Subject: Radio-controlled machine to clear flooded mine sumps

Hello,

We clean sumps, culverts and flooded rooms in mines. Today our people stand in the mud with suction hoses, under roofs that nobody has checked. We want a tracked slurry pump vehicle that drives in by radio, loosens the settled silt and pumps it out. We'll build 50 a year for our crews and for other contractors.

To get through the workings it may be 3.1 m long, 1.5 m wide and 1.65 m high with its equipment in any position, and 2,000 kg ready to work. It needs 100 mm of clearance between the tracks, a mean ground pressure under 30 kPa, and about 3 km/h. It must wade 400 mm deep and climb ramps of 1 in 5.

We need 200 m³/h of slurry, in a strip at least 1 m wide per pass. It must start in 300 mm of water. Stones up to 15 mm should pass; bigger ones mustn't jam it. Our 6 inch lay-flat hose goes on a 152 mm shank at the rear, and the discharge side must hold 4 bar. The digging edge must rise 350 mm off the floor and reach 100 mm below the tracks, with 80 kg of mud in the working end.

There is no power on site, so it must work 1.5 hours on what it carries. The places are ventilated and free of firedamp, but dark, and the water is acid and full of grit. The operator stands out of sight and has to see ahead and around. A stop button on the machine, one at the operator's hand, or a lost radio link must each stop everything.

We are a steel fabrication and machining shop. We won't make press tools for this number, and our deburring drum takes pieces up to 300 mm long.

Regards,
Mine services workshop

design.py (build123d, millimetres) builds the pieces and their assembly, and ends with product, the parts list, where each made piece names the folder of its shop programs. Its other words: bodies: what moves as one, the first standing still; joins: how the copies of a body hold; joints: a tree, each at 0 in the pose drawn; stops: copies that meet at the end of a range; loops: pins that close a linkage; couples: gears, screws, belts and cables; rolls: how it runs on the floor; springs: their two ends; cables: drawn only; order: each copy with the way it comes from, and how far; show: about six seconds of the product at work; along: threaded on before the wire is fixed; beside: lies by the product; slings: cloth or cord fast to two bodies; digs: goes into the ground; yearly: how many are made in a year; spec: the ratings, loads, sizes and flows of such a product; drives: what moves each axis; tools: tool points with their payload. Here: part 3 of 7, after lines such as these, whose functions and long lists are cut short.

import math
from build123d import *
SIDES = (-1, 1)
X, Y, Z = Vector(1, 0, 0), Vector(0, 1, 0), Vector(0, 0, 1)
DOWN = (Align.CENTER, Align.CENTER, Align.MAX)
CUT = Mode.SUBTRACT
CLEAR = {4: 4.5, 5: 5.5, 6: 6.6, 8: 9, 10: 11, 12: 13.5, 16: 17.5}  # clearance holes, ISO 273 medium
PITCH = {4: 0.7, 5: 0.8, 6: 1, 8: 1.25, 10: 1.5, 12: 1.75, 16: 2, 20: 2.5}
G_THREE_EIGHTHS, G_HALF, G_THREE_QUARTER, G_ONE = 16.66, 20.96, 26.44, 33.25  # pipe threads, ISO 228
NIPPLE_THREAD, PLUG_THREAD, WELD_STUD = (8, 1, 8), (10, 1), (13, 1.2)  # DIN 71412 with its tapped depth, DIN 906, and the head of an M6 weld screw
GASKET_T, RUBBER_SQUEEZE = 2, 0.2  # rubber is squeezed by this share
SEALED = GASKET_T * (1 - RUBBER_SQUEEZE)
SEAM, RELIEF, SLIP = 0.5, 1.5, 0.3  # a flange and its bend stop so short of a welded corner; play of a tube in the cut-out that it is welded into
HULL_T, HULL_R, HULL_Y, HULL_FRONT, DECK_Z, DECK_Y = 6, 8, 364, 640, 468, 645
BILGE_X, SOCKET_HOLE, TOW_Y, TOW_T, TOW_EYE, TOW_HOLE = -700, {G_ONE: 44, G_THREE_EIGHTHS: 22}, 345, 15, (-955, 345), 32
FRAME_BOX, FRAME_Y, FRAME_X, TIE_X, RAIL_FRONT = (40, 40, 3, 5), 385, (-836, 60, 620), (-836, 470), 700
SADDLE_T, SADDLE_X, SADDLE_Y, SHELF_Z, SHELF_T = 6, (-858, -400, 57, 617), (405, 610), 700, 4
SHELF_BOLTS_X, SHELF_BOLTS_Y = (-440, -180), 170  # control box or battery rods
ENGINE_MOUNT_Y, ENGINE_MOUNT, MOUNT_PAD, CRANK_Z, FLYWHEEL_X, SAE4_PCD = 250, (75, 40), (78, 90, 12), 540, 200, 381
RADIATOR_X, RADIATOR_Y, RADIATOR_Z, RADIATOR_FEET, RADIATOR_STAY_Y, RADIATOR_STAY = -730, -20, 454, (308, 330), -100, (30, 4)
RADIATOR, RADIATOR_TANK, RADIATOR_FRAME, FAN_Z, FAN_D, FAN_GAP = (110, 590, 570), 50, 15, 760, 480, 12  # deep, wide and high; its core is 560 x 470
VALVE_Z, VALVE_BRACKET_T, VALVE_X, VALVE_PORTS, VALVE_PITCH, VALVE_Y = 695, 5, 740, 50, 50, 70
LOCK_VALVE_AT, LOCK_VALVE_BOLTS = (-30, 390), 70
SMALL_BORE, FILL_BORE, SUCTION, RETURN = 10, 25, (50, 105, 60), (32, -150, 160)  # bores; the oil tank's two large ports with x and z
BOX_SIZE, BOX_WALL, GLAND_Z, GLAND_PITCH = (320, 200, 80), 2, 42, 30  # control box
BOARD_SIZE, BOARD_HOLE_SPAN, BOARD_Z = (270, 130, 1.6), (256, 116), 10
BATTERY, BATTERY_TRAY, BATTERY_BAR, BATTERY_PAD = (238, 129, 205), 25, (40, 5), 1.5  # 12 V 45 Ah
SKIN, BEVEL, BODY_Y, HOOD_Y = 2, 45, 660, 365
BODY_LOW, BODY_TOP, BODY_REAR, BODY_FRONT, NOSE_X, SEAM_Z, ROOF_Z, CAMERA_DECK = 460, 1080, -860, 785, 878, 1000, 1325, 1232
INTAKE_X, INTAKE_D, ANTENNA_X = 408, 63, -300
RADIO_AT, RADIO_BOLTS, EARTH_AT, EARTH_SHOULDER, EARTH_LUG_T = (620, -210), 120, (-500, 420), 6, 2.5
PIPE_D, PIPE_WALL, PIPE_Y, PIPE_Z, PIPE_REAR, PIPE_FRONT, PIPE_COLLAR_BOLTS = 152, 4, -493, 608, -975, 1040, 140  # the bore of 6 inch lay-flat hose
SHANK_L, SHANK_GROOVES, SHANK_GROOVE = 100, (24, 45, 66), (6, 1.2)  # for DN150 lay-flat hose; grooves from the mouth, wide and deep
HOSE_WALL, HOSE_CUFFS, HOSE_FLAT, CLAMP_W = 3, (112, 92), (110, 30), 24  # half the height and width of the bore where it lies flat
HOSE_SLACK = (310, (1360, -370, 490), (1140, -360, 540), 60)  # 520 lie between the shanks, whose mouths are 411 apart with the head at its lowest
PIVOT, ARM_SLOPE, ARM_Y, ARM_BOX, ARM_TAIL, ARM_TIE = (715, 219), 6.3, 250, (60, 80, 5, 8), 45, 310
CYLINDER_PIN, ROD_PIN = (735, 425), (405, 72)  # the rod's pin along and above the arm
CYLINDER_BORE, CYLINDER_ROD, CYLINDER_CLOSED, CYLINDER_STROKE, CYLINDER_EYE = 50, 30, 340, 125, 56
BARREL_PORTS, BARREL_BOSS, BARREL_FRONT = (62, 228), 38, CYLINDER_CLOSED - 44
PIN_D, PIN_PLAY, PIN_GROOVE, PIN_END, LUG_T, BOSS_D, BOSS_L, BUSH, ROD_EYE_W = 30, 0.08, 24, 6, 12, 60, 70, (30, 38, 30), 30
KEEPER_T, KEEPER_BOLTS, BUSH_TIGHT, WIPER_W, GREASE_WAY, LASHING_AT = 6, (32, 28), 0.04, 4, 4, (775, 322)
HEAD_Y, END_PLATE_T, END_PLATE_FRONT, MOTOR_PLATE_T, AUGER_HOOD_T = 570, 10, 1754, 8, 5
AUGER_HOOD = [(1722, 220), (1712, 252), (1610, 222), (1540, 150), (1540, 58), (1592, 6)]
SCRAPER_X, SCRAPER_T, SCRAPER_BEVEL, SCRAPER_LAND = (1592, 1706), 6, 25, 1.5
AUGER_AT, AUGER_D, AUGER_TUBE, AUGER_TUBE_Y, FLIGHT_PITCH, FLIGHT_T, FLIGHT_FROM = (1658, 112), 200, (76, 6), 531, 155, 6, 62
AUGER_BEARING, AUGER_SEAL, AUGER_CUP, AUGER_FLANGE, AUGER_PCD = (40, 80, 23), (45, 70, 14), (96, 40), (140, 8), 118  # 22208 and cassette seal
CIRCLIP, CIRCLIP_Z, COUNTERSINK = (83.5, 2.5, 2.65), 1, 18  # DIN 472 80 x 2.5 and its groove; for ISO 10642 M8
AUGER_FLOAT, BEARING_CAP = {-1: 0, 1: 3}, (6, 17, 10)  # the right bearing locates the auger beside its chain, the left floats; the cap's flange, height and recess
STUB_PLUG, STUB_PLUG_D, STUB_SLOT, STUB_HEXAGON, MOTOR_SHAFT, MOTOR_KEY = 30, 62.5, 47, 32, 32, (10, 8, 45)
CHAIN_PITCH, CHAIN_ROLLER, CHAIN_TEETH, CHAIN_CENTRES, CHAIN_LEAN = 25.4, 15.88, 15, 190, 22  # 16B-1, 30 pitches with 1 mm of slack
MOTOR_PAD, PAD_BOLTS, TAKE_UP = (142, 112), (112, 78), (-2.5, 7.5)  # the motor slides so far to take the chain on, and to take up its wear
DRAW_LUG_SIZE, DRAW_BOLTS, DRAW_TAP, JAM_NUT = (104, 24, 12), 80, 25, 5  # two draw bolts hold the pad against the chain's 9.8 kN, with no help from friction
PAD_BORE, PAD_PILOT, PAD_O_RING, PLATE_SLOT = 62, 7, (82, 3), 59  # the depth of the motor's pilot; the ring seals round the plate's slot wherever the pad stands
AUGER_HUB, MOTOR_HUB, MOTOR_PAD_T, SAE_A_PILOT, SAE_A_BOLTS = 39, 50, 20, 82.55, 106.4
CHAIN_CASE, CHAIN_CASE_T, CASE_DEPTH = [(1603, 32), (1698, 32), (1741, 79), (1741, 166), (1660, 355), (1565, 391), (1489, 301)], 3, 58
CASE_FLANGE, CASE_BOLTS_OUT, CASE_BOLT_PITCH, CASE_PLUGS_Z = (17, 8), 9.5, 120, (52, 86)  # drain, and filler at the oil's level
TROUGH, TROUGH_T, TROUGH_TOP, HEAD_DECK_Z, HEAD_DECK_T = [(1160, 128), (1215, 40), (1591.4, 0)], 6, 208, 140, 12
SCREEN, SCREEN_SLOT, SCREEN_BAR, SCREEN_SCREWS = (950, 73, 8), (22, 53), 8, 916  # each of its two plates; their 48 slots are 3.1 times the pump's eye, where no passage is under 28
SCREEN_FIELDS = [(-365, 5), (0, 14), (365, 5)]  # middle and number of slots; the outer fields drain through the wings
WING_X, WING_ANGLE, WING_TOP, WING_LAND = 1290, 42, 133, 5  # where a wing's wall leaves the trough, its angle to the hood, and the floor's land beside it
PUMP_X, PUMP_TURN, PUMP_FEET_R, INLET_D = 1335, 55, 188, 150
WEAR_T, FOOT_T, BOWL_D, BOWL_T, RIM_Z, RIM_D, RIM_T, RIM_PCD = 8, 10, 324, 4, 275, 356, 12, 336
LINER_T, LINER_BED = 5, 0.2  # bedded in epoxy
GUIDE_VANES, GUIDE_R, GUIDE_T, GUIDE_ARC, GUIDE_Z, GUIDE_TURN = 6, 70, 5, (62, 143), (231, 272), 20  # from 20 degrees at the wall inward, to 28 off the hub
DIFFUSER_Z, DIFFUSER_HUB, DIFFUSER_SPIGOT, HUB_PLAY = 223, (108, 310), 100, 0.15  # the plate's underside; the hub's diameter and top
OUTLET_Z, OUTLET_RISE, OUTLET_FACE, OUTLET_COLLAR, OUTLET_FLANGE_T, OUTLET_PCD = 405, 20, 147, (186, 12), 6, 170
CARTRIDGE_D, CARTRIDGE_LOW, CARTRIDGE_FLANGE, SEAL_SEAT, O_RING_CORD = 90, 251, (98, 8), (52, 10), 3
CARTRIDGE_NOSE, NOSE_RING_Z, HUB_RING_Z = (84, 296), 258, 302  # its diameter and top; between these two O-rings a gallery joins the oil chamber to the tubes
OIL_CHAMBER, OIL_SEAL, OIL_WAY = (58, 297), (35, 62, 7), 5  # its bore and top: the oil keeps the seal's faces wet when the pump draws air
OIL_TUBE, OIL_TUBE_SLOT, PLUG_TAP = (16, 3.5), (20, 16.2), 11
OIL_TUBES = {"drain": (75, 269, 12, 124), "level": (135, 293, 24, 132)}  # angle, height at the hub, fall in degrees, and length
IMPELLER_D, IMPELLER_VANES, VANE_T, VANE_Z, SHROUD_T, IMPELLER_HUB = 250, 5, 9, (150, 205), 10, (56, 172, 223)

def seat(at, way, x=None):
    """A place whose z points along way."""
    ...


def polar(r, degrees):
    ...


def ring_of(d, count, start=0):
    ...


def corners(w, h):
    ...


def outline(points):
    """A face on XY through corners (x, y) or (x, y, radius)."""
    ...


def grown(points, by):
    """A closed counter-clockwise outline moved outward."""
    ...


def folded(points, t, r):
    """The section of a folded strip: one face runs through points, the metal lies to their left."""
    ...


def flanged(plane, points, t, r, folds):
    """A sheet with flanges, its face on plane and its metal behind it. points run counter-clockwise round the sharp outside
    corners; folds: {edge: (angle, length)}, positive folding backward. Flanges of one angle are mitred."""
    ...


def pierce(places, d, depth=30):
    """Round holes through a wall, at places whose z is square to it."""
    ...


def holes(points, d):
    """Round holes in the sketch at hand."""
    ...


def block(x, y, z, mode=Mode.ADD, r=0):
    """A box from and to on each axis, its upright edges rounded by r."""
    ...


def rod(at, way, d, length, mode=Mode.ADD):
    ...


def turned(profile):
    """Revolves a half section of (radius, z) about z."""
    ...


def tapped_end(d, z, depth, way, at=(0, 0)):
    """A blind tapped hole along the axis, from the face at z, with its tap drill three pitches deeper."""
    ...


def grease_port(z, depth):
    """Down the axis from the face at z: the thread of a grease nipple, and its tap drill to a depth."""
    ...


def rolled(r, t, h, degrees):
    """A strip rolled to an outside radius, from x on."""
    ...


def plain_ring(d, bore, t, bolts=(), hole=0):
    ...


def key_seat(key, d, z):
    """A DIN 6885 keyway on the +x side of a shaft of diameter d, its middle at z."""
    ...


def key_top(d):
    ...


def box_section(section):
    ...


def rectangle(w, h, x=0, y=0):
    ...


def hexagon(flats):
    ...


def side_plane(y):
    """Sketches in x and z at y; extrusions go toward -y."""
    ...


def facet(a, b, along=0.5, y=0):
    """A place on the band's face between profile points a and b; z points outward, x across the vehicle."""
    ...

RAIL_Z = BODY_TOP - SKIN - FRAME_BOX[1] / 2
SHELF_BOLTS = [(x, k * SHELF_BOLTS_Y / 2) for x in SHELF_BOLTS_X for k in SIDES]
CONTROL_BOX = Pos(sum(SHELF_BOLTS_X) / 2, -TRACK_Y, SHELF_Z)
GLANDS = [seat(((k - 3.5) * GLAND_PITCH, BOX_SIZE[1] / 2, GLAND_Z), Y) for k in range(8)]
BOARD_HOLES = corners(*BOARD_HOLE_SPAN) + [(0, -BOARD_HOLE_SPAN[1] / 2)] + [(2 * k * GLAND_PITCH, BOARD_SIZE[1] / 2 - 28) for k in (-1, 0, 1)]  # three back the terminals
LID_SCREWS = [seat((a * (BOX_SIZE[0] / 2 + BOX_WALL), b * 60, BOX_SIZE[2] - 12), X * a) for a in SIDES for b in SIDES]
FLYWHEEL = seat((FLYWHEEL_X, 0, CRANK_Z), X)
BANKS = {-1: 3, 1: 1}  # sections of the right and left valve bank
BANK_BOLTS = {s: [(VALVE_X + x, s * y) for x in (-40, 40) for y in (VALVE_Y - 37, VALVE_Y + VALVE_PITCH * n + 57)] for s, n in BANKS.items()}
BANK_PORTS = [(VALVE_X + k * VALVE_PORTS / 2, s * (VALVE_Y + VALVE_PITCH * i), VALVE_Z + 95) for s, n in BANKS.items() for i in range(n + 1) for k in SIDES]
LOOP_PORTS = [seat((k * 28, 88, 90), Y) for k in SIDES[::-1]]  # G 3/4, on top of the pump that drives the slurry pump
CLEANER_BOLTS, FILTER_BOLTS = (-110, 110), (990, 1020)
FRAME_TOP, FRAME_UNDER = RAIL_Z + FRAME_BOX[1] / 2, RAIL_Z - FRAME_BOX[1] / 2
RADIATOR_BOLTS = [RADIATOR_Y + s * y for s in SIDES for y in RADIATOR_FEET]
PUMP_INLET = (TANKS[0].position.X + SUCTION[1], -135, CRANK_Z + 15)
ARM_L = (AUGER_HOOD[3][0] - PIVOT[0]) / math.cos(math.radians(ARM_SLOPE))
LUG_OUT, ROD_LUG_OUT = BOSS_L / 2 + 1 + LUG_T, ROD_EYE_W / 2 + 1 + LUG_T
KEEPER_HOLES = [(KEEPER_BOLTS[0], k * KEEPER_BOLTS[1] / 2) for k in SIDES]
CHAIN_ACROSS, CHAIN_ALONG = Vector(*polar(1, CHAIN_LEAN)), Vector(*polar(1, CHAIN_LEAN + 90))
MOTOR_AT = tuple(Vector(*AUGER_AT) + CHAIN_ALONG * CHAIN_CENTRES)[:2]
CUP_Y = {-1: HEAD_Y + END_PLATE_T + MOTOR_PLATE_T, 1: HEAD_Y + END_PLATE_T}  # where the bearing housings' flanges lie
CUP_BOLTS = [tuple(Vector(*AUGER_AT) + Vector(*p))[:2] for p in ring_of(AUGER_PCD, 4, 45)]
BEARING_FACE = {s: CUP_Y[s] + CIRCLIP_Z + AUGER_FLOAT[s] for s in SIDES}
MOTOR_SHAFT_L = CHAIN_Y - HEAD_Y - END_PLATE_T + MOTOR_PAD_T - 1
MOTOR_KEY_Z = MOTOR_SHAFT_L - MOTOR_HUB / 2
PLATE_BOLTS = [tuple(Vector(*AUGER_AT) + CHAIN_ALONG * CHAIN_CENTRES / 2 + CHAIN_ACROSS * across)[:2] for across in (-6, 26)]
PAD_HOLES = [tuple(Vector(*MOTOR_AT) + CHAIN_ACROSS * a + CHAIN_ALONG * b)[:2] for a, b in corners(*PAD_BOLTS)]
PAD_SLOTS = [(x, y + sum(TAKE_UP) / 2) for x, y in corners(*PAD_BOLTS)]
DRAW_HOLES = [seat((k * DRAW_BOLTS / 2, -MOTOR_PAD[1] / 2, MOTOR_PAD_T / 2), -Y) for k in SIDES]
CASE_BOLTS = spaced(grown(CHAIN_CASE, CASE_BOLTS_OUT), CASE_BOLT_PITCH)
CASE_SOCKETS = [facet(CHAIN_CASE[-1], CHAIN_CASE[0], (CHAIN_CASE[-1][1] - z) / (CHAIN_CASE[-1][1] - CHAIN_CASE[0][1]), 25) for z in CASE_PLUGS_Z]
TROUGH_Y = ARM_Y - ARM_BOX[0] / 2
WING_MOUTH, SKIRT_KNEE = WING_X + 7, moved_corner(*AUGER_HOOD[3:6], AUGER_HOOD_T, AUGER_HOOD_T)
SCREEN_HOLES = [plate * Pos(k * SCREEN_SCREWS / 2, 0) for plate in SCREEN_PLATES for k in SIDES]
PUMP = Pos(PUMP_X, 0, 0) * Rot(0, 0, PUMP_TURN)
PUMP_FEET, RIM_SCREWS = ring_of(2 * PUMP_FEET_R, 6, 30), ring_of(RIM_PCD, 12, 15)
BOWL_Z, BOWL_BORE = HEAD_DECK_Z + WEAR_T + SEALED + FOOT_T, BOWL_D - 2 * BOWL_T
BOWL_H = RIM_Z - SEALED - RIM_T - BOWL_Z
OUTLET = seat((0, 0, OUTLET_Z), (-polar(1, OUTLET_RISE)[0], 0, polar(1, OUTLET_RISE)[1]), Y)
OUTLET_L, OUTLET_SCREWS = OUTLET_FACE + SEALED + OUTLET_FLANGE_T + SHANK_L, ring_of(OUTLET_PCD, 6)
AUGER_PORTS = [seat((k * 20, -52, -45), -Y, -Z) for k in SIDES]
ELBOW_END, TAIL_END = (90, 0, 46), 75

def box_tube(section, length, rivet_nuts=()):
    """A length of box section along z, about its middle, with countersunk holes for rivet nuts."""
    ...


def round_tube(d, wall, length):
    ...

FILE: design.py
def make_oil_pumps():
    """On the flywheel housing, along z: adapter plate with SAE C pad, closed-loop pump, load-sensing pump, and the inlet that this shares with the charge pump."""
    inlet = Plane(FLYWHEEL).to_local_coords(Vector(PUMP_INLET))
    with BuildPart() as pumps:
        with BuildSketch():
            Circle(202)
            holes(ring_of(SAE4_PCD, 6, 0), CLEAR[10])
        extrude(amount=12)
        with BuildSketch(Plane.XY.offset(12)):
            SlotCenterToCenter(181, 36)
            Circle(76)
        extrude(amount=16)
        block((-80, 80), (-88, 88), (28, 250), r=24)
        block((-35, 35), (88, 120), (150, 240), r=6)  # proportional control
        block((-48, 48), (-58, 58), (250, 256), r=10)
        block((-60, 60), (-66, 66), (256, 396), r=22)
        block((inlet.X - 32, -70), (-70, -20), (inlet.Z - 32, inlet.Z + 32), r=12)
        rod(inlet, -Y, SUCTION[0], 40)
        rod((-62, -40, 240), Z, 36, 90)
        pierce(LOOP_PORTS, G_THREE_QUARTER, 28)
    return pumps.part

def make_radiator():
    """Water radiator and oil cooler side by side, with the fan's shroud; z = 0 on the bearer. The fan blows aft."""
    (x, y), high, core = (size / 2 for size in RADIATOR[:2]), RADIATOR[2], (RADIATOR_TANK, RADIATOR[2] - RADIATOR_TANK)
    fan, stay, ring = (0, -RADIATOR_Y, FAN_Z - RADIATOR_Z), (0, RADIATOR_STAY_Y - RADIATOR_Y, FRAME_UNDER - RADIATOR_STAY[1] - RADIATOR_Z), FAN_D + 2 * FAN_GAP
    with BuildPart() as radiator:
        block((-x, x), (-y, y), (0, high), r=3)
        block((x, x + 25), (10 - y, y - 10), (core[0] - 3, core[1] + 3))
        rod(Vector(fan) + X * x, X, ring + 10, 80)
        rod(Vector(fan) + X * x, X, ring, 80, CUT)
        for faces in ((-x, 5 - x), (x - 5, x + 22)):  # the core lies back from the frame
            block(faces, (RADIATOR_FRAME - y, y - RADIATOR_FRAME), core, CUT)
        rod((0, 140, high), Z, 55, 18)
        block((-20, 20), (-RADIATOR_FEET[1] - 11, RADIATOR_FEET[1] + 11), (0, 6), r=6)
        pierce([Pos(0, at - RADIATOR_Y, 0) for at in RADIATOR_BOLTS], CLEAR[6])
        rod(stay, -Z, 24, 20)
        rod(stay, -Z, 6, 16, CUT)
    return radiator.part


def make_air_cleaner():
    """z = 0 on the front tie; its stack passes through the roof."""
    x = INTAKE_X - TIE_X[1]
    with BuildPart() as cleaner:
        block((-20, 20), (-125, 125), (0, 5), r=4)
        block((-20, 20), (-80, 80), (5, 20))
        rod((-25, -90, 78), Y, 140, 180)
        rod((-25, 55, 78), -X, 56, 100)
        rod((x, 0, 90), Z, INTAKE_D, ROOF_Z + 22 - RAIL_Z - FRAME_BOX[1] / 2 - 90)
        rod((x, 0, 150), Z, INTAKE_D - 4, 200, CUT)
        pierce([Pos(0, y, 0) for y in CLEANER_BOLTS], CLEAR[6], 12)
    return cleaner.part


def make_rain_cap():
    """A sleeve on the stack, and a dome on four ribs; the air comes in under its rim."""
    r = INTAKE_D / 2
    with BuildPart() as cap:
        with BuildSketch(Plane.XZ):
            with BuildLine():
                ThreePointArc((58, 22), (33, 44), (0, 52))
                Line((0, 52), (0, 49))
                ThreePointArc((0, 49), (31, 41.5), (55, 21))
                Polyline((55, 21), (55, 18), (58, 18), (58, 22))
            make_face()
        revolve(axis=Axis.Z)
        turned([(r, 0), (r + 3, 0), (r + 3, 18), (r, 18)])
        for k in range(4):
            extrude(outline([(r + 1, 8), (56, 19), (56, 22), (r + 1, 42)]).moved(Rot(0, 0, 45 + 90 * k) * Plane.XZ.location), 1, both=True)
    return cap.part


def make_return_filter():
    """y = 0 on the post."""
    with BuildPart() as unit:
        block((-18, 18), (0, 6), (920, FILTER_BOLTS[1] + 14))
        block((-55, 55), (6, 140), (920, 976), r=12)
        rod((0, 78, 920), -Z, 130, 200)
        pierce([seat((0, 0, z), Y) for z in FILTER_BOLTS], CLEAR[6], 14)
    return unit.part


def valve_bank(side):
    """Inlet plate, proportional sections with a coil at each end, end plate."""
    count = BANKS[side]
    span = lambda a, b: sorted((side * a, side * b))
    last = VALVE_Y + VALVE_PITCH * (count + 0.5)
    with BuildPart() as bank:
        block((VALVE_X - 55, VALVE_X + 55), span(VALVE_Y - 50, last + 45), (VALVE_Z, VALVE_Z + 12), r=4)
        block((VALVE_X - 50, VALVE_X + 50), span(last, last + 18), (VALVE_Z, VALVE_Z + 85))
        for k in range(count + 1):
            y = VALVE_Y + VALVE_PITCH * k
            block((VALVE_X - 55, VALVE_X + 55), span(y - VALVE_PITCH / 2, y + VALVE_PITCH / 2), (VALVE_Z + 12, VALVE_Z + 95), r=3)
            if k:
                rod((VALVE_X - 108, side * y, VALVE_Z + 45), X, 42, 216)
        pierce([Pos(*p, VALVE_Z) for p in BANK_BOLTS[side]], CLEAR[8])
        pierce([Pos(*p) for p in BANK_PORTS if p[1] * side > 0], G_HALF, 28)
    return bank.part


def make_drive_valve_bank():
    return valve_bank(-1)


def make_work_valve_bank():
    return valve_bank(1)


def make_lock_valve():
    """Double pilot check valve: it holds the head when oil or power fails."""
    with BuildPart() as valve:
        block((-60, 60), (-50, 50), (0, 60), r=4)
        pierce([Pos(k * LOCK_VALVE_BOLTS / 2, 0, 0) for k in SIDES], CLEAR[6], 130)
    return valve.part


FITTINGS = {G_THREE_EIGHTHS: (22, 12, 20), G_HALF: (27, 18, 28), G_THREE_QUARTER: (32, 23, 38)}  # across flats, tube, ferrule


def fitting_nut(port):
    rod((0, 0, 0), -Z, port, 12)
    extrude(hexagon(FITTINGS[port][0]), 14)


def make_hose_tail(port):
    _, tube, ferrule = FITTINGS[port]
    with BuildPart() as tail:
        fitting_nut(port)
        turned([(0, 14), (tube / 2, 14), (tube / 2, 28), (ferrule / 2, 30), (ferrule / 2, TAIL_END), (0, TAIL_END)])
    return tail.part


def make_hose_elbow(port):
    _, tube, ferrule = FITTINGS[port]
    with BuildPart() as elbow:
        fitting_nut(port)
        rod((0, 0, 14), Z, tube, ELBOW_END[2] - 42)
        with BuildSketch(Plane.XY.offset(ELBOW_END[2] - 28)):
            Circle(tube / 2)
        revolve(axis=Axis((28, 0, ELBOW_END[2] - 28), Y), revolution_arc=90)
        rod((28, 0, ELBOW_END[2]), X, tube, 14)
        rod(ELBOW_END, -X, ferrule, 50)
    return elbow.part


BATTERY_POLES = [(k * 95, -38, BATTERY[2] + 18) for k in SIDES]


def make_battery():
    l, w, h = BATTERY
    with BuildPart() as battery:
        block((-l / 2, l / 2), (-w / 2, w / 2), (0, h), r=6)
        chamfer(battery.edges().group_by(Axis.Z)[0], 3)
        for pole in BATTERY_POLES:
            rod(pole, -Z, 17, 18)
    return battery.part


def make_battery_terminal():
    """A pole clamp in its boot; z = 0 on top of the pole."""
    with BuildPart() as terminal:
        turned([(8.5, -16), (16, -16), (16, 4, 3), (0, 4), (0, 0), (8.5, 0)])
    return terminal.part


def make_fuse_block():
    """On the plus pole: a clamp with two fuses under a cover."""
    with BuildPart() as fuses:
        add(make_battery_terminal())
        block((-22, 22), (-62, -12), (-14, 12), r=4)
    return fuses.part


def make_battery_tray():
    l, w = (size + 2 * (SKIN + SLIP) for size in BATTERY[:2])
    with BuildPart() as tray:
        add(flanged(Plane.XY.rotated((180, 0, 0)), rectangle(l, w), SKIN, SKIN, {k: (90, BATTERY_TRAY) for k in range(4)}))
    return tray.part


def make_battery_bar():
    with BuildPart() as bar:
        with BuildSketch():
            RectangleRounded(BATTERY_BAR[0], SHELF_BOLTS_Y + 30, 8)
            holes([(0, k * SHELF_BOLTS_Y / 2) for k in SIDES], CLEAR[8])
        extrude(amount=BATTERY_BAR[1])
    return bar.part


def make_battery_pad():
    """Squeezed between bar and battery."""
    with BuildPart() as pad:
        Box(BATTERY_BAR[0], BATTERY[1] - 20, BATTERY_PAD, align=DOWN)
    return pad.part


CLINCH_HOLE = 5.4


def make_control_box():
    l, w, h = BOX_SIZE
    with BuildPart() as box:
        add(flanged(Plane.XY.rotated((180, 0, 0)), rectangle(l, w), BOX_WALL, BOX_WALL, {k: (90, h) for k in range(4)}))
        pierce([Pos(x - CONTROL_BOX.position.X, y, 0) for x, y in SHELF_BOLTS], CLEAR[8])
        pierce([Pos(*p, 0) for p in BOARD_HOLES], 7.1)
        pierce(GLANDS, 16.5)
        pierce(LID_SCREWS, CLINCH_HOLE)
    return box.part


def make_control_lid():
    l, w, h = BOX_SIZE
    with BuildPart() as lid:
        add(flanged(Plane.XY.offset(h + 2 * BOX_WALL), rectangle(l + 2 * BOX_WALL + 0.6, w + 2 * BOX_WALL + 0.6), BOX_WALL, BOX_WALL, {k: (90, 26) for k in range(4)}))
        pierce(LID_SCREWS, CLEAR[4])
    return lid.part


def make_lid_gasket():
    l, w, _ = BOX_SIZE
    with BuildPart() as gasket:
        with BuildSketch():
            RectangleRounded(l - 1, w - 1, 3)
            RectangleRounded(l - 21, w - 21, 3, mode=CUT)
        extrude(amount=-3)
    return gasket.part


def make_control_board():
    with BuildPart() as board:
        with BuildSketch():
            Rectangle(*BOARD_SIZE[:2])
            holes(BOARD_HOLES, 4.3)
        extrude(amount=BOARD_SIZE[2])
    return board.part


def make_standoff():
    with BuildPart() as standoff:
        turned([(0, 0), (3.55, 0), (3.55, BOARD_Z), (2, BOARD_Z), (2, 2.5), (0, 2.5)])
    return standoff.part


def make_clinch_nut():
    """Blind; z = 0 on the sheet's inner face."""
    with BuildPart() as nut:
        turned([(2, -1.4), (CLINCH_HOLE / 2, -1.4), (CLINCH_HOLE / 2, 0), (4.4, 0), (4.4, 2), (3.2, 2), (3.2, 7), (0, 7), (0, 5.5), (2, 5.5)])
    return nut.part


def make_cable_gland():
    with BuildPart() as gland:
        extrude(hexagon(20), 5)
        turned([(0, -11), (8, -11), (8, 5), (10, 5), (10, 20), (7, 25), (0, 25)])
        pierce([Pos(0, 0, 0)], 10, 60)
    return gland.part


def make_hood_socket():
    with BuildPart() as socket:
        extrude(hexagon(20), 4)
        turned([(0, -11), (8, -11), (8, 13), (0, 13)])
        rod((0, 0, 13), -Z, 12, 8, CUT)
    return socket.part


def make_hood_plug():
    """z = 0 on the socket's mouth."""
    with BuildPart() as plug:
        turned([(0, -6), (5.9, -6), (5.9, 0), (8, 0), (8, -7), (9.5, -7), (9.5, 6), (8.5, 7), (8.5, 34), (6, 42), (0, 42)])
    return plug.part


def make_grommet(bore, hole, wall):
    r = hole / 2
    with BuildPart() as grommet:
        turned([(bore / 2, 2), (r + 2, 2), (r + 2, 0), (r, 0), (r, -wall), (r + 0.8, -wall), (r - 0.5, -wall - 3), (bore / 2, -wall - 3)])
    return grommet.part


def make_radio():
    with BuildPart() as radio:
        block((-20, 20), (-72, 72), (0, 4), r=4)
        block((-45, 45), (-48, 48), (0, 50), r=8)
        pierce([Pos(0, k * RADIO_BOLTS / 2, 0) for k in SIDES], CLEAR[6])
        for k in SIDES:
            rod((0, k * RADIO_BOLTS / 2, 0), Z, WELD_STUD[0] + 0.5, WELD_STUD[1] + 0.3, CUT)
    return radio.part


def make_antenna():
    with BuildPart() as antenna:
        turned([(0, -14), (8, -14), (8, 0), (40, 0), (38, 15, 8), (0, 15)])
    return antenna.part


def panel_switch(knob):
    """A 22 mm panel device: z = 0 on the panel's face."""
    with BuildPart() as switch:
        turned([(0, -48), (10, -48), (10, -14), (11, -14), (11, 0), (15, 0), (15, 10), *knob])
    return switch.part


def make_stop_button():
    return panel_switch([(10, 10), (10, 20), (20, 22), (20, 32, 6), (0, 34)])


def make_isolator():
    return panel_switch([(26, 10), (24, 18), (9, 18), (9, 38, 3), (0, 38)])


def make_drain_valve():
    """A bulkhead elbow with a ball valve; z = 0 on the housing, x across the vehicle."""
    with BuildPart() as valve:
        turned([(0, -16), (10, -16), (10, 0), (17, 0), (17, 8), (14, 8), (14, 58, 10), (0, 58)])
        rod((0, 0, 44), X, 26, 170)
        for x in (62, 128):
            extrude(hexagon(32).moved(seat((x, 0, 44), X)), 16, dir=X)
        rod((78, 0, 44), X, 38, 50)
        rod((103, 0, 44), Y, 18, 28)
        rod((103, 28, 44), -Y, 8.1, 20, CUT)
    return valve.part


def make_drain_lever():
    with BuildPart() as lever:
        rod((103, 8.1, 44), Y, 8, 24)
        block((93, 205), (30, 33), (36, 52))
    return lever.part


# ---- Discharge line ----

def make_through_pipe():
    return round_tube(PIPE_D, PIPE_WALL, PIPE_FRONT - PIPE_REAR - 2 * SHANK_L)


def make_pipe_collar():
    with BuildPart() as collar:
        with BuildSketch():
            RectangleRounded(PIPE_COLLAR_BOLTS + 40, PIPE_COLLAR_BOLTS + 40, 15)
            holes([(0, 0)], PIPE_D + SLIP)
            holes(corners(PIPE_COLLAR_BOLTS, PIPE_COLLAR_BOLTS), CLEAR[6])
        extrude(amount=SADDLE_T)
    return collar.part


def make_hose_shank():
    """Welded to each end of the pipe and to the pump's outlet flange; its mouth is at the top."""
    r, (wide, deep) = PIPE_D / 2, SHANK_GROOVE
    with BuildPart() as shank:
        turned([(r - PIPE_WALL, 0), (r, 0), (r, SHANK_L - 4), (r - 1.5, SHANK_L), (r - PIPE_WALL, SHANK_L)])
        for z in SHANK_GROOVES:
            revolve(outline(rectangle(2 * deep, wide, r, SHANK_L - z)).moved(Plane.XZ.location), Axis.Z, mode=CUT)
    return shank.part


def make_slurry_hose():
    """Lay-flat hose: round on its two shanks, collapsed in a slack fold between them."""
    start, end, (first, *fold, last) = Vector(PIPE_FRONT, PIPE_Y, PIPE_Z), Plane(PUMP * OUTLET * Pos(0, 0, OUTLET_L)), HOSE_SLACK
    line = Edge.make_bezier(start, start + X * first, *fold, end.origin + end.z_dir * last, end.origin)

    def section(along, wall):
        flat, way = min(1, 3.4 * min(along, 1 - along)), line % along
        high, wide = (PIPE_D / 2 + flat ** 2 * (3 - 2 * flat) * (size - PIPE_D / 2) + wall for size in HOSE_FLAT)
        return Face(Wire([Edge.make_ellipse(high, wide, Plane(line @ along, x_dir=way.cross(way.cross(Z)), z_dir=way))]))
    with BuildPart() as hose:
        for wall, mode in ((HOSE_WALL, Mode.ADD), (0, CUT)):
            loft([section(k / 16, wall) for k in range(17)], mode=mode)
        mouths = hose.faces().filter_by(GeomType.PLANE).sort_by(Axis.X)
        extrude(mouths[0], HOSE_CUFFS[0], dir=-X)
        extrude(mouths[1], HOSE_CUFFS[1], dir=-end.z_dir)
    return hose.part


def make_hose_clamp():
    r = PIPE_D / 2 + HOSE_WALL - 0.3
    with BuildPart() as clamp:
        with BuildSketch():
            Circle(r + 1.5)
            Circle(r, mode=CUT)
        extrude(amount=CLAMP_W / 2, both=True)
        for k in SIDES:
            rod((r + 6.5, k * 16, -CLAMP_W / 2), Z, 14, CLAMP_W)
        rod((r + 8, -34, 0), Y, 8, 74)
        extrude(hexagon(13).moved(seat((r + 8, -34, 0), Y)), 8, dir=Y)
    return clamp.part


# ---- Lift ----

def make_lift_arm():
    """Along z from the pivot; its front end is mitred to stand on the auger hood."""
    with BuildPart() as arm:
        with BuildSketch(Plane.XY.offset(-ARM_TAIL)):
            add(box_section(ARM_BOX))
        extrude(amount=ARM_L + 2 * ARM_TAIL)
        split(bisect_by=Plane((0, 0, ARM_L), z_dir=(0, *polar(1, 90 - ARM_SLOPE))), keep=Keep.BOTTOM)
        pierce([seat((0, 0, 0), X)], BOSS_D + SLIP, 2 * ARM_BOX[0])
    return arm.part


def make_arm_tie():
    return box_tube(ARM_BOX, 2 * TROUGH_Y)


def make_pivot_boss():
    """Both bosses are bored in line after welding."""
    r, half = BUSH[1] / 2, BOSS_L / 2
    with BuildPart() as boss:
        turned([(r + 0.5, -half), (BOSS_D / 2, -half), (BOSS_D / 2, half), (r + 0.5, half), (r, half - 0.5), (r, 0.5 - half)])
    return boss.part


def make_bush():
    return round_tube(BUSH[1] + BUSH_TIGHT, (BUSH[1] + BUSH_TIGHT - BUSH[0]) / 2, BUSH[2])


def make_wiper():
    with BuildPart() as wiper:
        r, lip = BUSH[1] / 2, (PIN_D - PIN_PLAY) / 2
        turned([(lip, 0), (lip + 0.8, 0), (r - 1, WIPER_W - 1.5), (r - 1, 0), (r, 0), (r, WIPER_W), (lip + 1.5, WIPER_W)])
    return wiper.part


def make_rod_lug():
    low = ARM_BOX[1] / 2 - ROD_PIN[1]
    with BuildPart() as lug:
        with BuildSketch(Plane.XZ):
            add(outline([(-34, low), (72, low), (48, 30, 14), (-28, 30, 26)]))
            holes([(0, 0)], PIN_D)
            holes(KEEPER_HOLES, 8)
        extrude(amount=LUG_T / 2, both=True)
    return lug.part


def pin_profile(span):
    """From the grooved end down; z = 0 is the face of the lug that carries the keeper."""
    r, groove = (PIN_D - PIN_PLAY) / 2, KEEPER_T + 0.3
    return [(r - 1, groove + PIN_END), (r, groove + PIN_END - 1), (r, groove), (PIN_GROOVE / 2, groove), (PIN_GROOVE / 2, 0), (r, 0), (r, -span), (r - 1, -span - 3)]


def pin(span):
    """Greased from its inboard end to the middle of the eye."""
    top = pin_profile(span)[0][1]
    with BuildPart() as part:
        turned([(0, top), *pin_profile(span), (0, -span - 3)])
        grease_port(top, top + span / 2 + GREASE_WAY)
        pierce([seat((0, 0, -span / 2), Y)], GREASE_WAY, 2 * PIN_D)
    return part.part


def make_pivot_pin():
    return pin(2 * LUG_OUT)


def make_rod_pin():
    return pin(2 * ROD_LUG_OUT)


def make_prop_pin():
    """Drawn where it is kept; for work under the head it goes through the lugs' front holes, under the raised arm."""
    profile = pin_profile(2 * LUG_OUT)
    with BuildPart() as prop:
        turned([(0, profile[0][1]), *profile, (0, profile[-1][1])])
    return prop.part


def make_keeper():
    with BuildPart() as keeper:
        with BuildSketch():
            add(outline([(*p, 3) for p in rectangle(32, 52, PIN_GROOVE / 2 + 16.2)]))
            holes(KEEPER_HOLES, CLEAR[8])
        extrude(amount=KEEPER_T)
    return keeper.part


def make_cylinder_barrel():
    """Along x from its pin, the ports up."""
    with BuildPart() as barrel:
        rod((0, -BOSS_L / 2, 0), Y, CYLINDER_EYE, BOSS_L)
        rod((18, 0, 0), X, CYLINDER_BORE + 10, BARREL_FRONT - 18)
        for x in BARREL_PORTS:
            rod((x, 0, BARREL_BOSS), -Z, 24, 18)
        rod((BARREL_PORTS[1], 0, BARREL_BOSS), -Z, G_THREE_EIGHTHS, 12, CUT)
        rod((46, 0, 0), X, CYLINDER_BORE, CYLINDER_STROKE + 40, CUT)
        rod((46, 0, 0), X, CYLINDER_ROD + 0.1, BARREL_FRONT, CUT)
        pierce([seat((0, 0, 0), Y)], PIN_D + 0.05, BOSS_L)
    return barrel.part


def make_cylinder_rod():
    """Along -x from its pin."""
    with BuildPart() as piston:
        rod((0, -ROD_EYE_W / 2, 0), Y, CYLINDER_EYE, ROD_EYE_W)
        rod((-20, 0, 0), -X, CYLINDER_ROD, CYLINDER_CLOSED - 66)
        rod((46 - CYLINDER_CLOSED, 0, 0), X, CYLINDER_BORE - 0.1, 40)
        pierce([seat((0, 0, 0), Y)], PIN_D + 0.05, BOSS_L)
    return piston.part


# ---- Head and auger ----

def make_auger_hood():
    """Its skirt is open behind each field of the screen."""
    with BuildPart() as hood:
        with BuildSketch(Plane.XZ):
            add(folded(AUGER_HOOD, AUGER_HOOD_T, 6))
        extrude(amount=HEAD_Y, both=True)
        with BuildSketch(Plane.YZ.offset(AUGER_HOOD[4][0])):
            for middle, count in SCREEN_FIELDS:
                with Locations((middle, 0)):
                    RectangleRounded(count * (SCREEN_SLOT[0] + SCREEN_BAR), 2 * (HEAD_DECK_Z - HEAD_DECK_T), 4)
        extrude(amount=AUGER_D / 2, mode=CUT)
        pierce(SCREEN_HOLES, CLEAR[8])
    return hood.part


def screen_blank():
    with BuildPart(mode=Mode.PRIVATE) as blank:
        with BuildSketch():
            Rectangle(*SCREEN[:2])
            for middle, count in SCREEN_FIELDS:
                with Locations((middle, 0)):
                    with GridLocations(SCREEN_SLOT[0] + SCREEN_BAR, 1, count, 1):
                        RectangleRounded(*SCREEN_SLOT, 4, mode=CUT)
        extrude(amount=SCREEN[2])
    return blank.part


def make_screen_plate():
    """Two are stitch-welded to a vee that is screwed into the skirt. The flights wipe it at 5 to 9 mm, too close to pinch a stone that it rejects,
    and one bar alone bears 15 kN against the 6 that stall the auger."""
    with BuildPart() as plate:
        add(screen_blank())
        with Locations(*[(k * SCREEN_SCREWS / 2, 0, SCREEN[2]) for k in SIDES]):
            CounterSinkHole(CLEAR[8] / 2, COUNTERSINK / 2, SCREEN[2], 90)
    return plate.part


def make_scraper():
    """The floor under the auger, from its ground edge back along -x."""
    length, run = SCRAPER_X[1] - SCRAPER_X[0], (SCRAPER_T - SCRAPER_LAND) / math.tan(math.radians(SCRAPER_BEVEL))
    with BuildPart() as scraper:
        with BuildSketch(Plane.XZ):
            add(outline([(-length, 0), (0, 0), (0, SCRAPER_LAND), (-run, SCRAPER_T), (-length, SCRAPER_T)]))
        extrude(amount=HEAD_Y, both=True)
    return scraper.part


def make_end_plate_left():
    with BuildPart() as plate:
        with BuildSketch(Plane.XZ):
            add(outline([(1536, 56, 8), (1586, 0, 8), (END_PLATE_FRONT, 0, 80), (END_PLATE_FRONT, 134, 5), (1720, 158, 5), (1738, 188, 5), (1714, 257, 4), (1608, 226, 8), (1536, 152, 8)]))
            holes([AUGER_AT], AUGER_CUP[0] + 0.6)
            holes(CUP_BOLTS, 8)
        extrude(amount=END_PLATE_T / 2, both=True)
    return plate.part


def stub_slot(play):
    """The way by which the auger's drive stub comes in from the front."""
    return outline(rectangle(AUGER_D, STUB_SLOT - play, AUGER_AT[0] + AUGER_D / 2, AUGER_AT[1])).moved(side_plane(END_PLATE_T).location)


def make_end_plate_right():
    with BuildPart() as plate:
        add(make_end_plate_left())
        extrude(stub_slot(0), 2 * END_PLATE_T, dir=-Y, mode=CUT)
        pierce([seat((x, 0, z), Y) for x, z in PLATE_BOLTS], 10)
    return plate.part


def make_slot_filler():
    """Welded to the motor plate; it closes the end plate's slot."""
    with BuildPart() as filler:
        add(make_end_plate_left())
        extrude(stub_slot(1), 2 * END_PLATE_T, dir=-Y, mode=Mode.INTERSECT)
    return filler.part


def make_trough():
    """At the front it spreads to floor the wings."""
    floor, slope, lean = Plane(facet(*TROUGH[1:], 1)), math.dist(*TROUGH[1:]) / (TROUGH[2][0] - TROUGH[1][0]), math.radians(WING_ANGLE)
    edge = lambda x: TROUGH_Y + (x - WING_X + WING_LAND / math.cos(lean)) / math.tan(lean)
    back = (WING_MOUTH - TROUGH[2][0]) * slope
    with BuildPart() as trough:
        with BuildSketch(Plane.XZ):
            add(folded([tuple(Vector(*TROUGH[0]) - Vector(0, 3.2))[:2], *TROUGH[1:]], TROUGH_T, HULL_R))
        extrude(amount=TROUGH_Y - TROUGH_T, both=True)
        with BuildSketch(floor):
            add(outline([(-edge(WING_MOUTH), back), (edge(WING_MOUTH), back), (edge(TROUGH[2][0]), 0), (-edge(TROUGH[2][0]), 0)]))
        extrude(amount=-TROUGH_T)
    return trough.part


def floor_z(x, up=0):
    """The height of the trough's floor, so far above its underside."""
    (x0, z0), (x1, z1) = TROUGH[1:]
    return z1 + ((x1 - x) * (z0 - z1) + up * math.dist(*TROUGH[1:])) / (x1 - x0)


def arm_under(x):
    slope = math.radians(ARM_SLOPE)
    return PIVOT[1] - (x - PIVOT[0]) * math.tan(slope) - ARM_BOX[1] / 2 / math.cos(slope)


def hood_back(z):
    """How far forward the auger hood's back lies at height z."""
    a, b = AUGER_HOOD[2:4] if z > AUGER_HOOD[3][1] else AUGER_HOOD[4:6]
    return a[0] + (b[0] - a[0]) * (z - a[1]) / (b[1] - a[1])


def make_trough_side():
    """Open under the arm, where the wing drains into the trough."""
    low, back = TROUGH[1][1], AUGER_HOOD[3][0]
    with BuildPart() as side:
        with BuildSketch(Plane.XZ):
            add(outline([(TROUGH[0][0] - 25, TROUGH_TOP - 15, 10), (TROUGH[0][0] - 25, HEAD_DECK_Z - HEAD_DECK_T), (TROUGH[0][0] - 12, low + 50, 10), (TROUGH[1][0] - 15, low, 10), TROUGH[1],
                         (WING_MOUTH, floor_z(WING_MOUTH)), (WING_MOUTH, arm_under(WING_MOUTH), 10), (back, arm_under(back)),
                         (*AUGER_HOOD[3], 11), (hood_back(TROUGH_TOP), TROUGH_TOP), (PUMP_X - 50, TROUGH_TOP, 30)]))
        extrude(amount=TROUGH_T / 2, both=True)
    return side.part


def make_suction_wing_left():
    """Wall and roof behind an outer field of the screen. The wall stands on the trough's floor and passes under the arm; the roof lies between arm and hood."""
    t, leg, back, arm = AUGER_HOOD_T, 12, AUGER_HOOD[3][0], ARM_Y + ARM_BOX[0] / 2
    root, along, inward = Vector(WING_X, TROUGH_Y), Vector(*polar(1, 90 - WING_ANGLE)), Vector(*polar(1, -WING_ANGLE))
    to_x, to_y = (lambda x, v: (x - root.X - v * inward.X) / along.X), (lambda y, v: (y - root.Y - v * inward.Y) / along.Y)  # along the wall, v inside its outer face
    at = lambda u, v: tuple(root + along * u + inward * v)[:2]
    first, beside, last, tip, start, end = to_y(TROUGH_Y, t), to_y(arm, t), to_x(back, t), to_x(hood_back(leg), t), to_y(arm, leg), to_x(back, leg)
    with BuildPart() as wing:
        with BuildSketch(Plane(root, x_dir=along, z_dir=inward)):
            add(outline([*[(u, floor_z(at(u, 0)[0], TROUGH_T)) for u in (first, tip)], (tip, leg), (last, AUGER_HOOD[4][1]), (last, WING_TOP - leg), (beside, WING_TOP - leg),
                         *[(u, arm_under(at(u, t)[0])) for u in (beside, first)]]))
        extrude(amount=t)
        with BuildSketch(Plane(root + along * end, x_dir=inward, z_dir=-along)):
            add(folded([(leg, WING_TOP), (0, WING_TOP), (0, WING_TOP - leg)], t, t))
        extrude(amount=end - start)
        with BuildSketch(Plane.XY.offset(WING_TOP)):
            add(outline([at(start, leg), (back, arm), at(end, leg)]))
        extrude(amount=-t)
    return wing.part


def make_suction_wing_right():
    return mirror(make_suction_wing_left(), Plane.XZ)


def make_head_deck():
    rear, front = TROUGH[0][0] - 22 - PUMP_X, AUGER_HOOD[3][0] - PUMP_X
    with BuildPart() as deck:
        with BuildSketch():
            add(outline(rectangle(front - rear, 2 * (TROUGH_Y - TROUGH_T), (front + rear) / 2)))
            holes([(0, 0)], INLET_D + 10)
            holes(ring_of(2 * PUMP_FEET_R, 6, 30 + PUMP_TURN), 10)
        extrude(amount=-HEAD_DECK_T)
    return deck.part


def make_head_wing():
    """A gusset from the trough's side to the auger hood."""
    front = hood_back(TROUGH_TOP - 8)
    with BuildPart() as wing:
        with BuildSketch():
            add(outline([(PUMP_X - 30, TROUGH_Y), (front, TROUGH_Y), (front, 440), (front - 30, 440, 20), (PUMP_X - 30, TROUGH_Y + ARM_BOX[0], 10)]))
        extrude(amount=4, both=True)
    return wing.part


def case_rim():
    """The outline that motor plate, gasket and the chain case's flange share, in the sketch at hand."""
    add(outline([(*p, CASE_FLANGE[0]) for p in grown(CHAIN_CASE, CASE_FLANGE[0])]))


def make_motor_plate():
    with BuildPart() as plate:
        with BuildSketch(Plane.XZ):
            case_rim()
            holes([AUGER_AT], AUGER_CUP[0] + 0.6)
            with Locations(Vector(*MOTOR_AT) + CHAIN_ALONG * sum(TAKE_UP) / 2):
                SlotCenterToCenter(TAKE_UP[1] - TAKE_UP[0], PLATE_SLOT, rotation=CHAIN_LEAN + 90, mode=CUT)
            holes(CUP_BOLTS, CLEAR[8])
            holes(PLATE_BOLTS, CLEAR[10])
            holes(PAD_HOLES, 10)
            holes(CASE_BOLTS, 6)
        extrude(amount=MOTOR_PLATE_T)
    return plate.part


def pad_blank():
    with BuildPart(mode=Mode.PRIVATE) as blank:
        with BuildSketch():
            RectangleRounded(*MOTOR_PAD, 12)
            holes([(0, 0)], PAD_BORE)
            holes([(k * SAE_A_BOLTS / 2, 0) for k in SIDES], 12)
        extrude(amount=MOTOR_PAD_T)
    return blank.part


def make_motor_pad():
    """SAE A pad. Two bolts in its upper edge draw it along the motor plate's inboard face, toward -y, to tighten the chain; four more clamp it on its O-ring."""
    (bore, cord), core = PAD_O_RING, 10 - PITCH[10]
    with BuildPart() as pad:
        add(pad_blank())
        with BuildSketch():
            with Locations(*PAD_SLOTS):
                SlotCenterToCenter(TAKE_UP[1] - TAKE_UP[0], CLEAR[10], rotation=90)
        extrude(amount=MOTOR_PAD_T, mode=CUT)
        rod((0, 0, 0), Z, SAE_A_PILOT + 0.05, PAD_PILOT, CUT)
        revolve(outline(rectangle(1.4 * cord, 1.56 * cord, bore / 2 + 0.7 * cord, MOTOR_PAD_T)).moved(Plane.XZ.location), Axis.Z, mode=CUT)
        for place in DRAW_HOLES:
            rod(place.position, Y, 10, DRAW_TAP, CUT)
            rod(place.position, Y, core, DRAW_TAP + 3, CUT)
    return pad.part


def make_draw_lug():
    """Welded on the motor plate above the pad; each draw bolt is locked to it by a nut."""
    length, high, t = DRAW_LUG_SIZE
    with BuildPart() as lug:
        with BuildSketch():
            add(outline([(x, y, 5 * (y < 0)) for x, y in rectangle(length, high, 0, (MOTOR_PAD_T - high) / 2)]))
            holes([(k * DRAW_BOLTS / 2, 0) for k in SIDES], CLEAR[10])
        extrude(amount=t)
    return lug.part


def make_chain_case():
    """An oil bath for the chain and the right bearing."""
    with BuildPart() as case:
        add(flanged(Plane.XZ, CHAIN_CASE, CHAIN_CASE_T, CHAIN_CASE_T, {k: (90, CASE_DEPTH - SEALED - CASE_FLANGE[1]) for k in range(len(CHAIN_CASE))}))
        pierce(CASE_SOCKETS, SOCKET_HOLE[G_THREE_EIGHTHS] + SLIP, 10)
    return case.part


def case_frame(t):
    with BuildPart() as frame:
        with BuildSketch(Plane.XZ):
            case_rim()
            add(outline([(*p, 3) for p in grown(CHAIN_CASE, -CHAIN_CASE_T)]), mode=CUT)
            holes(CASE_BOLTS, CLEAR[6])
        extrude(amount=t)
    return frame.part


def make_case_flange():
    return case_frame(CASE_FLANGE[1])


def make_case_gasket():
    return case_frame(GASKET_T)


def make_rating_plate():
    with BuildPart() as plate:
        with BuildSketch():
            RectangleRounded(44, 84, 3)
        extrude(amount=1)
    return plate.part

def make_auger_tube():
    with BuildPart() as tube:
        with BuildSketch():
            Circle(AUGER_TUBE[0] / 2)
            Circle(AUGER_TUBE[0] / 2 - AUGER_TUBE[1], mode=CUT)
        extrude(amount=AUGER_TUBE_Y, both=True)
    return tube.part


FLIGHT_TURN = 358  # degrees of one flight as bought; the weld closes the rest


def helicoid(section, degrees, left):
    """A section of (radius, z), screwed about z at the flights' pitch."""
    path = Edge.make_helix(FLIGHT_PITCH, FLIGHT_PITCH * degrees / 360, AUGER_D / 2, lefthand=left)
    return Solid.sweep(outline(section).moved(Plane.XZ.location), path, is_frenet=True)


def flight_rise(r):
    """Half the flight's thickness, measured along the axis at radius r."""
    return FLIGHT_T / 2 * math.hypot(1, FLIGHT_PITCH / (2 * math.pi * r))


def flight(left):
    radii = [(AUGER_TUBE[0] + SLIP) / 2, 60, AUGER_D / 2]
    with BuildPart() as turn:
        add(helicoid([(r, -flight_rise(r)) for r in radii] + [(r, flight_rise(r)) for r in radii[::-1]], FLIGHT_TURN, left))
    return turn.part


def make_flight_right_hand():
    return flight(False)


def make_flight_left_hand():
    return flight(True)


def make_paddle():
    with BuildPart() as paddle:
        with BuildSketch(Plane.XZ):
            add(outline([(AUGER_TUBE[0] / 2, -50), (AUGER_D / 2 - 2, -50, 8), (AUGER_D / 2 - 2, 50, 8), (AUGER_TUBE[0] / 2, 50)]))
        extrude(amount=FLIGHT_T / 2, both=True)
    return paddle.part


def stub_profile(side):
    """From the outer end to the plug; z = 0 is the end of the auger's tube. The collar is welded to the tube all round, with both stubs in line in a jig, and shields the seal."""
    face, collar = BEARING_FACE[side] - AUGER_TUBE_Y, CUP_Y[side] - AUGER_CUP[1] - 3 - AUGER_TUBE_Y
    seat_r, land, rim, plug, inner = AUGER_BEARING[0] / 2, AUGER_SEAL[0] / 2, AUGER_TUBE[0] / 2, STUB_PLUG_D / 2, face - AUGER_BEARING[2]
    end = [(17.5, face + AUGER_HUB - 1), (18.5, face + AUGER_HUB - 2), (18.5, face - 1)] if side < 0 else []
    return end + [(seat_r - 1, face - 1), (seat_r, face - 2), (seat_r, inner), (land - 0.7, inner), (land, inner - 2), (land, collar), (rim, collar), (rim, 0), (plug, 0), (plug, 1 - STUB_PLUG), (plug - 1, -STUB_PLUG)]


HEXAGON_PLAY = 0.1


def stub(side):
    profile = stub_profile(side)
    with BuildPart() as shaft:
        turned([(0, profile[0][1]), *profile, (0, -STUB_PLUG)])
        tapped_end(8, profile[0][1], 20, -1)
        if side < 0:
            with BuildSketch(Plane.XY.offset(profile[0][1])):
                Circle(AUGER_BEARING[0] / 2)
                add(hexagon(STUB_HEXAGON - HEXAGON_PLAY), mode=CUT)
            extrude(amount=-AUGER_HUB, mode=CUT)
    return shaft.part


def make_drive_stub():
    return stub(-1)


def make_idle_stub():
    return stub(1)


def cup_bore():
    """From the flange down: H7 seat for the bearing, H8 for the seal."""
    top, bearing, seal = AUGER_FLANGE[1], AUGER_BEARING[1] / 2, AUGER_SEAL[1] / 2
    floor, low = CIRCLIP_Z - AUGER_BEARING[2], -AUGER_CUP[1]
    return [(bearing + 1, top), (bearing, top - 1), (bearing, floor), (bearing - 4, floor), (bearing - 4, floor - 1), (seal - 3, floor - 1),
            (seal - 3, low + AUGER_SEAL[2] + 1), (seal, low + AUGER_SEAL[2] + 1), (seal, low + 1), (seal + 0.6, low)]


def make_auger_bearing_housing():
    """Its screws are sunk, for the chain runs over them."""
    r, low = AUGER_CUP[0] / 2, -AUGER_CUP[1]
    with BuildPart() as cup:
        turned([*cup_bore(), (r - 1, low), (r, low + 1), (r, 0), (AUGER_FLANGE[0] / 2, 0), (AUGER_FLANGE[0] / 2, AUGER_FLANGE[1])])
        rod((0, 0, CIRCLIP_Z), Z, CIRCLIP[0], CIRCLIP[2], CUT)
        with Locations(*[(*p, AUGER_FLANGE[1]) for p in ring_of(AUGER_PCD, 4, 45)]):
            CounterSinkHole(CLEAR[8] / 2, COUNTERSINK / 2, AUGER_FLANGE[1], 90)
    return cup.part


def make_circlip():
    groove, t, _ = CIRCLIP
    with BuildPart() as clip:
        with BuildSketch():
            Circle(groove / 2)
            with Locations((1.5, 0)):
                Circle(groove / 2 - 5.5, mode=CUT)
            with Locations((groove / 2, 0)):
                Rectangle(20, 22, mode=CUT)
        extrude(amount=t)
    return clip.part


def cap_profile():
    """The outside from the top down, then the recess for the stub's washer from its mouth."""
    (flange, high, recess), r, mouth = BEARING_CAP, AUGER_BEARING[1] / 2 + 2, AUGER_BEARING[1] / 2 - 6
    return [(r - 1, high), (r, high - 1), (r, flange), (AUGER_FLANGE[0] / 2, flange), (AUGER_FLANGE[0] / 2, 0), (mouth, 0), (mouth, recess)]


def make_bearing_cap():
    """Closes the left housing; grease from its nipple passes through the bearing and purges the seal."""
    with BuildPart() as cap:
        turned([(0, BEARING_CAP[1]), *cap_profile(), (0, cap_profile()[-1][1])])
        rod((0, 0, 0), Z, NIPPLE_THREAD[0], BEARING_CAP[1], CUT)
        pierce([Pos(*p, 0) for p in ring_of(AUGER_PCD, 4, 45)], CLEAR[8])
    return cap.part


END_WASHER = (50, 5)


def end_washer(bolt):
    with BuildPart() as washer:
        with BuildSketch():
            Circle(END_WASHER[0] / 2)
            holes([(0, 0)], CLEAR[bolt])
        extrude(amount=END_WASHER[1])
    return washer.part


def make_end_washer():
    return end_washer(8)


def make_impeller_washer():
    return end_washer(12)


CHAIN_R = CHAIN_PITCH / 2 / math.sin(math.pi / CHAIN_TEETH)


def chain_wheel(hub):
    """z = 0 is the outer face."""
    with BuildSketch() as teeth:
        Circle(CHAIN_R + 5.5)
        with PolarLocations(CHAIN_R, CHAIN_TEETH):
            Circle(CHAIN_ROLLER * 0.505, mode=CUT)
            add(outline([(-3, -7.4), (8, -12.6), (8, 12.6), (-3, 7.4)]), mode=CUT)
    extrude(teeth.sketch, -16)
    rod((0, 0, 0), -Z, 56, hub)


def make_auger_sprocket():
    with BuildPart() as sprocket:
        chain_wheel(AUGER_HUB)
        rod((0, 0, -AUGER_HUB), Z, 62, 3, CUT)
        rod((0, 0, -AUGER_HUB), Z, 50, 3)  # bears on the inner ring only
        extrude(hexagon(STUB_HEXAGON), -AUGER_HUB, mode=CUT)
    return sprocket.part


def make_motor_sprocket():
    with BuildPart() as sprocket:
        chain_wheel(MOTOR_HUB)
        rod((0, 0, 0), -Z, MOTOR_SHAFT, MOTOR_HUB, CUT)
        block((0, key_top(MOTOR_SHAFT)), (-MOTOR_KEY[0] / 2, MOTOR_KEY[0] / 2), (-MOTOR_HUB, 0), CUT)
    return sprocket.part


def make_roller_chain():
    """Round a sprocket at the origin and one on +y."""
    run = CHAIN_TEETH / 2
    half = [(CHAIN_R, s * CHAIN_CENTRES / run) if s < run else tuple(Vector(0, CHAIN_CENTRES) + Vector(*polar(CHAIN_R, (s - run) * 360 / CHAIN_TEETH)))[:2] for s in range(CHAIN_TEETH)]
    with BuildPart() as chain:
        with BuildSketch(Plane.XY.offset(8.5), Plane.XY.offset(-16)):
            with Locations((0, CHAIN_CENTRES / 2)):
                SlotCenterToCenter(CHAIN_CENTRES, 2 * CHAIN_R + 20, rotation=90)
                SlotCenterToCenter(CHAIN_CENTRES, 2 * CHAIN_R - 20, rotation=90, mode=CUT)
        extrude(amount=7.5)
        with Locations(*half, *[(-x, CHAIN_CENTRES - y) for x, y in half]):
            Cylinder(CHAIN_ROLLER / 2, 17)
            Cylinder(4.1, 36)
    return chain.part


def make_auger_motor_case():
    """SAE A flange on z = 0, the body toward -z, the ports toward -y."""
    with BuildPart() as motor:
        with BuildSketch():
            SlotCenterToCenter(SAE_A_BOLTS, 28)
            Circle(50)
            holes([(k * SAE_A_BOLTS / 2, 0) for k in SIDES], CLEAR[12])
        extrude(amount=-15)
        rod((0, 0, 0), Z, SAE_A_PILOT, 6)
        rod((0, 0, -15), -Z, 80, 85)
        block((-38, 38), (-52, 0), (-72, -22), r=4)
        block((-48, 48), (-48, 48), (-185, -100), r=26)
        rod((0, 0, 6), -Z, 38.1, 70, CUT)
        pierce(AUGER_PORTS, G_HALF, 28)
    return motor.part


def make_auger_motor_shaft():
    shoulder = MOTOR_SHAFT_L + 1 - MOTOR_HUB
    with BuildPart() as shaft:
        turned([(0, -63.9), (19, -63.9), (19, shoulder), (MOTOR_SHAFT / 2, shoulder), (MOTOR_SHAFT / 2, MOTOR_SHAFT_L), (0, MOTOR_SHAFT_L)])
        tapped_end(8, MOTOR_SHAFT_L, 20, -1)
        key_seat(MOTOR_KEY, MOTOR_SHAFT, MOTOR_KEY_Z)
    return shaft.part


# ---- Slurry pump ----

def pump_foot(bore, t):
    with BuildPart() as ring:
        with BuildSketch():
            Circle(BOWL_D / 2 + 12)
            with PolarLocations(PUMP_FEET_R - 15, 6, 30):
                SlotCenterToCenter(30, 34)
            holes([(0, 0)], bore)
            holes(PUMP_FEET, CLEAR[10])
        extrude(amount=t)
    return ring.part


def make_wear_plate():
    return pump_foot(INLET_D, WEAR_T)


def make_foot_gasket():
    return pump_foot(BOWL_BORE, GASKET_T)


def make_bowl_foot():
    return pump_foot(BOWL_BORE, FOOT_T)


CLOSED_RING, OPEN_RING = 359.8, 359  # degrees of a rolled strip
BOWL_SHELL = (BOWL_D / 2, BOWL_T, BOWL_H, CLOSED_RING)
BOWL_LINER = (BOWL_BORE / 2 - LINER_BED, LINER_T, DIFFUSER_Z - HEAD_DECK_Z - WEAR_T, OPEN_RING)
GUIDE_VANE = (GUIDE_R + GUIDE_T, GUIDE_T, GUIDE_Z[1] - GUIDE_Z[0], GUIDE_ARC[1] - GUIDE_ARC[0])
SHELL_SEAM = 30
SHELL_SLOTS = [(angle - SHELL_SEAM, z - BOWL_Z - (BOWL_D - BOWL_T - DIFFUSER_HUB[0]) / 2 * math.tan(math.radians(fall))) for angle, z, fall, _ in OIL_TUBES.values()]  # angle and height


def make_bowl_shell():
    with BuildPart() as shell:
        add(rolled(*BOWL_SHELL))
        for angle, z in SHELL_SLOTS:
            with BuildSketch(Plane(Rot(0, 0, angle) * seat((BOWL_D / 2, 0, z), X, Z))):
                SlotOverall(*OIL_TUBE_SLOT)
            extrude(amount=-2 * BOWL_T, mode=CUT)
    return shell.part


def make_bowl_liner():
    """The impeller throws its stones on this ring, which is renewed with the wear plate."""
    return rolled(*BOWL_LINER)


def make_guide_vane():
    """Welded along its foot to the diffuser's plate and by its end to the shell. The vanes turn the impeller's swirl into pressure and lead the slurry in to the bell."""
    return rolled(*GUIDE_VANE)


def guide_places():
    """Each vane's leading end meets the bowl's wall."""
    along, across = polar(GUIDE_VANE[0], 180 + GUIDE_ARC[1])
    centre = math.sqrt((BOWL_BORE / 2 - 0.1) ** 2 - across ** 2) - along
    return [Rot(0, 0, GUIDE_TURN + 360 * k / GUIDE_VANES) * Pos(centre, 0, GUIDE_Z[0]) * Rot(0, 0, 180 + GUIDE_ARC[0]) for k in range(GUIDE_VANES)]


def make_diffuser_plate():
    """It ties the guide vanes together, and keeps stones and delivery off the impeller's back."""
    return plain_ring(IMPELLER_D, DIFFUSER_SPIGOT + SLIP, GUIDE_Z[0] - DIFFUSER_Z)


def hub_outside():
    (d, top), spigot = DIFFUSER_HUB, DIFFUSER_SPIGOT / 2
    return [(spigot - 1, DIFFUSER_Z), (spigot, DIFFUSER_Z + 1), (spigot, GUIDE_Z[0]), (d / 2, GUIDE_Z[0]), (d / 2, top)]


def hub_bore():
    """From the top down, with a lead-in for each of the cartridge's O-rings."""
    top, upper, lower = DIFFUSER_HUB[1], (CARTRIDGE_D + HUB_PLAY) / 2, (CARTRIDGE_NOSE[0] + HUB_PLAY) / 2
    return [(upper + 1, top), (upper, top - 3), (upper, NOSE_RING_Z + 8), (lower, NOSE_RING_Z + 3), (lower, DIFFUSER_Z)]


def make_diffuser_hub():
    """The cartridge's nose plugs into it, and centres the bowl before the rim's screws go in."""
    with BuildPart() as hub:
        turned(hub_outside() + hub_bore())
        for angle, z, _, _ in OIL_TUBES.values():
            rod((0, 0, z), polar(1, angle), OIL_WAY, DIFFUSER_HUB[0], CUT)
    return hub.part


def oil_tube(name):
    """Mitred on the hub, and plugged outside the bowl. Oil is pressed in at the drain until it runs from the level tube; water in what the drain gives tells of a failed seal."""
    _, _, fall, length = OIL_TUBES[name]
    with BuildPart() as tube:
        add(round_tube(*OIL_TUBE, length + OIL_TUBE[0]).moved(Pos(0, 0, -OIL_TUBE[0])))
        split(bisect_by=Plane.XY.rotated((0, -fall, 0)))
        rod((0, 0, length), -Z, PLUG_THREAD[0], PLUG_TAP, CUT)
    return tube.part


def make_drain_tube():
    return oil_tube("drain")


def make_level_tube():
    return oil_tube("level")


def make_bowl_rim():
    return plain_ring(RIM_D, BOWL_BORE, RIM_T, RIM_SCREWS, 6)


def make_casing_gasket():
    return plain_ring(RIM_D, BOWL_BORE, GASKET_T, RIM_SCREWS, CLEAR[6])


def outlet_ring(t):
    return plain_ring(OUTLET_COLLAR[0], PIPE_D - 2 * PIPE_WALL, t, OUTLET_SCREWS, CLEAR[6])


def make_outlet_flange():
    return outlet_ring(OUTLET_FLANGE_T)


def make_outlet_gasket():
    return outlet_ring(GASKET_T)
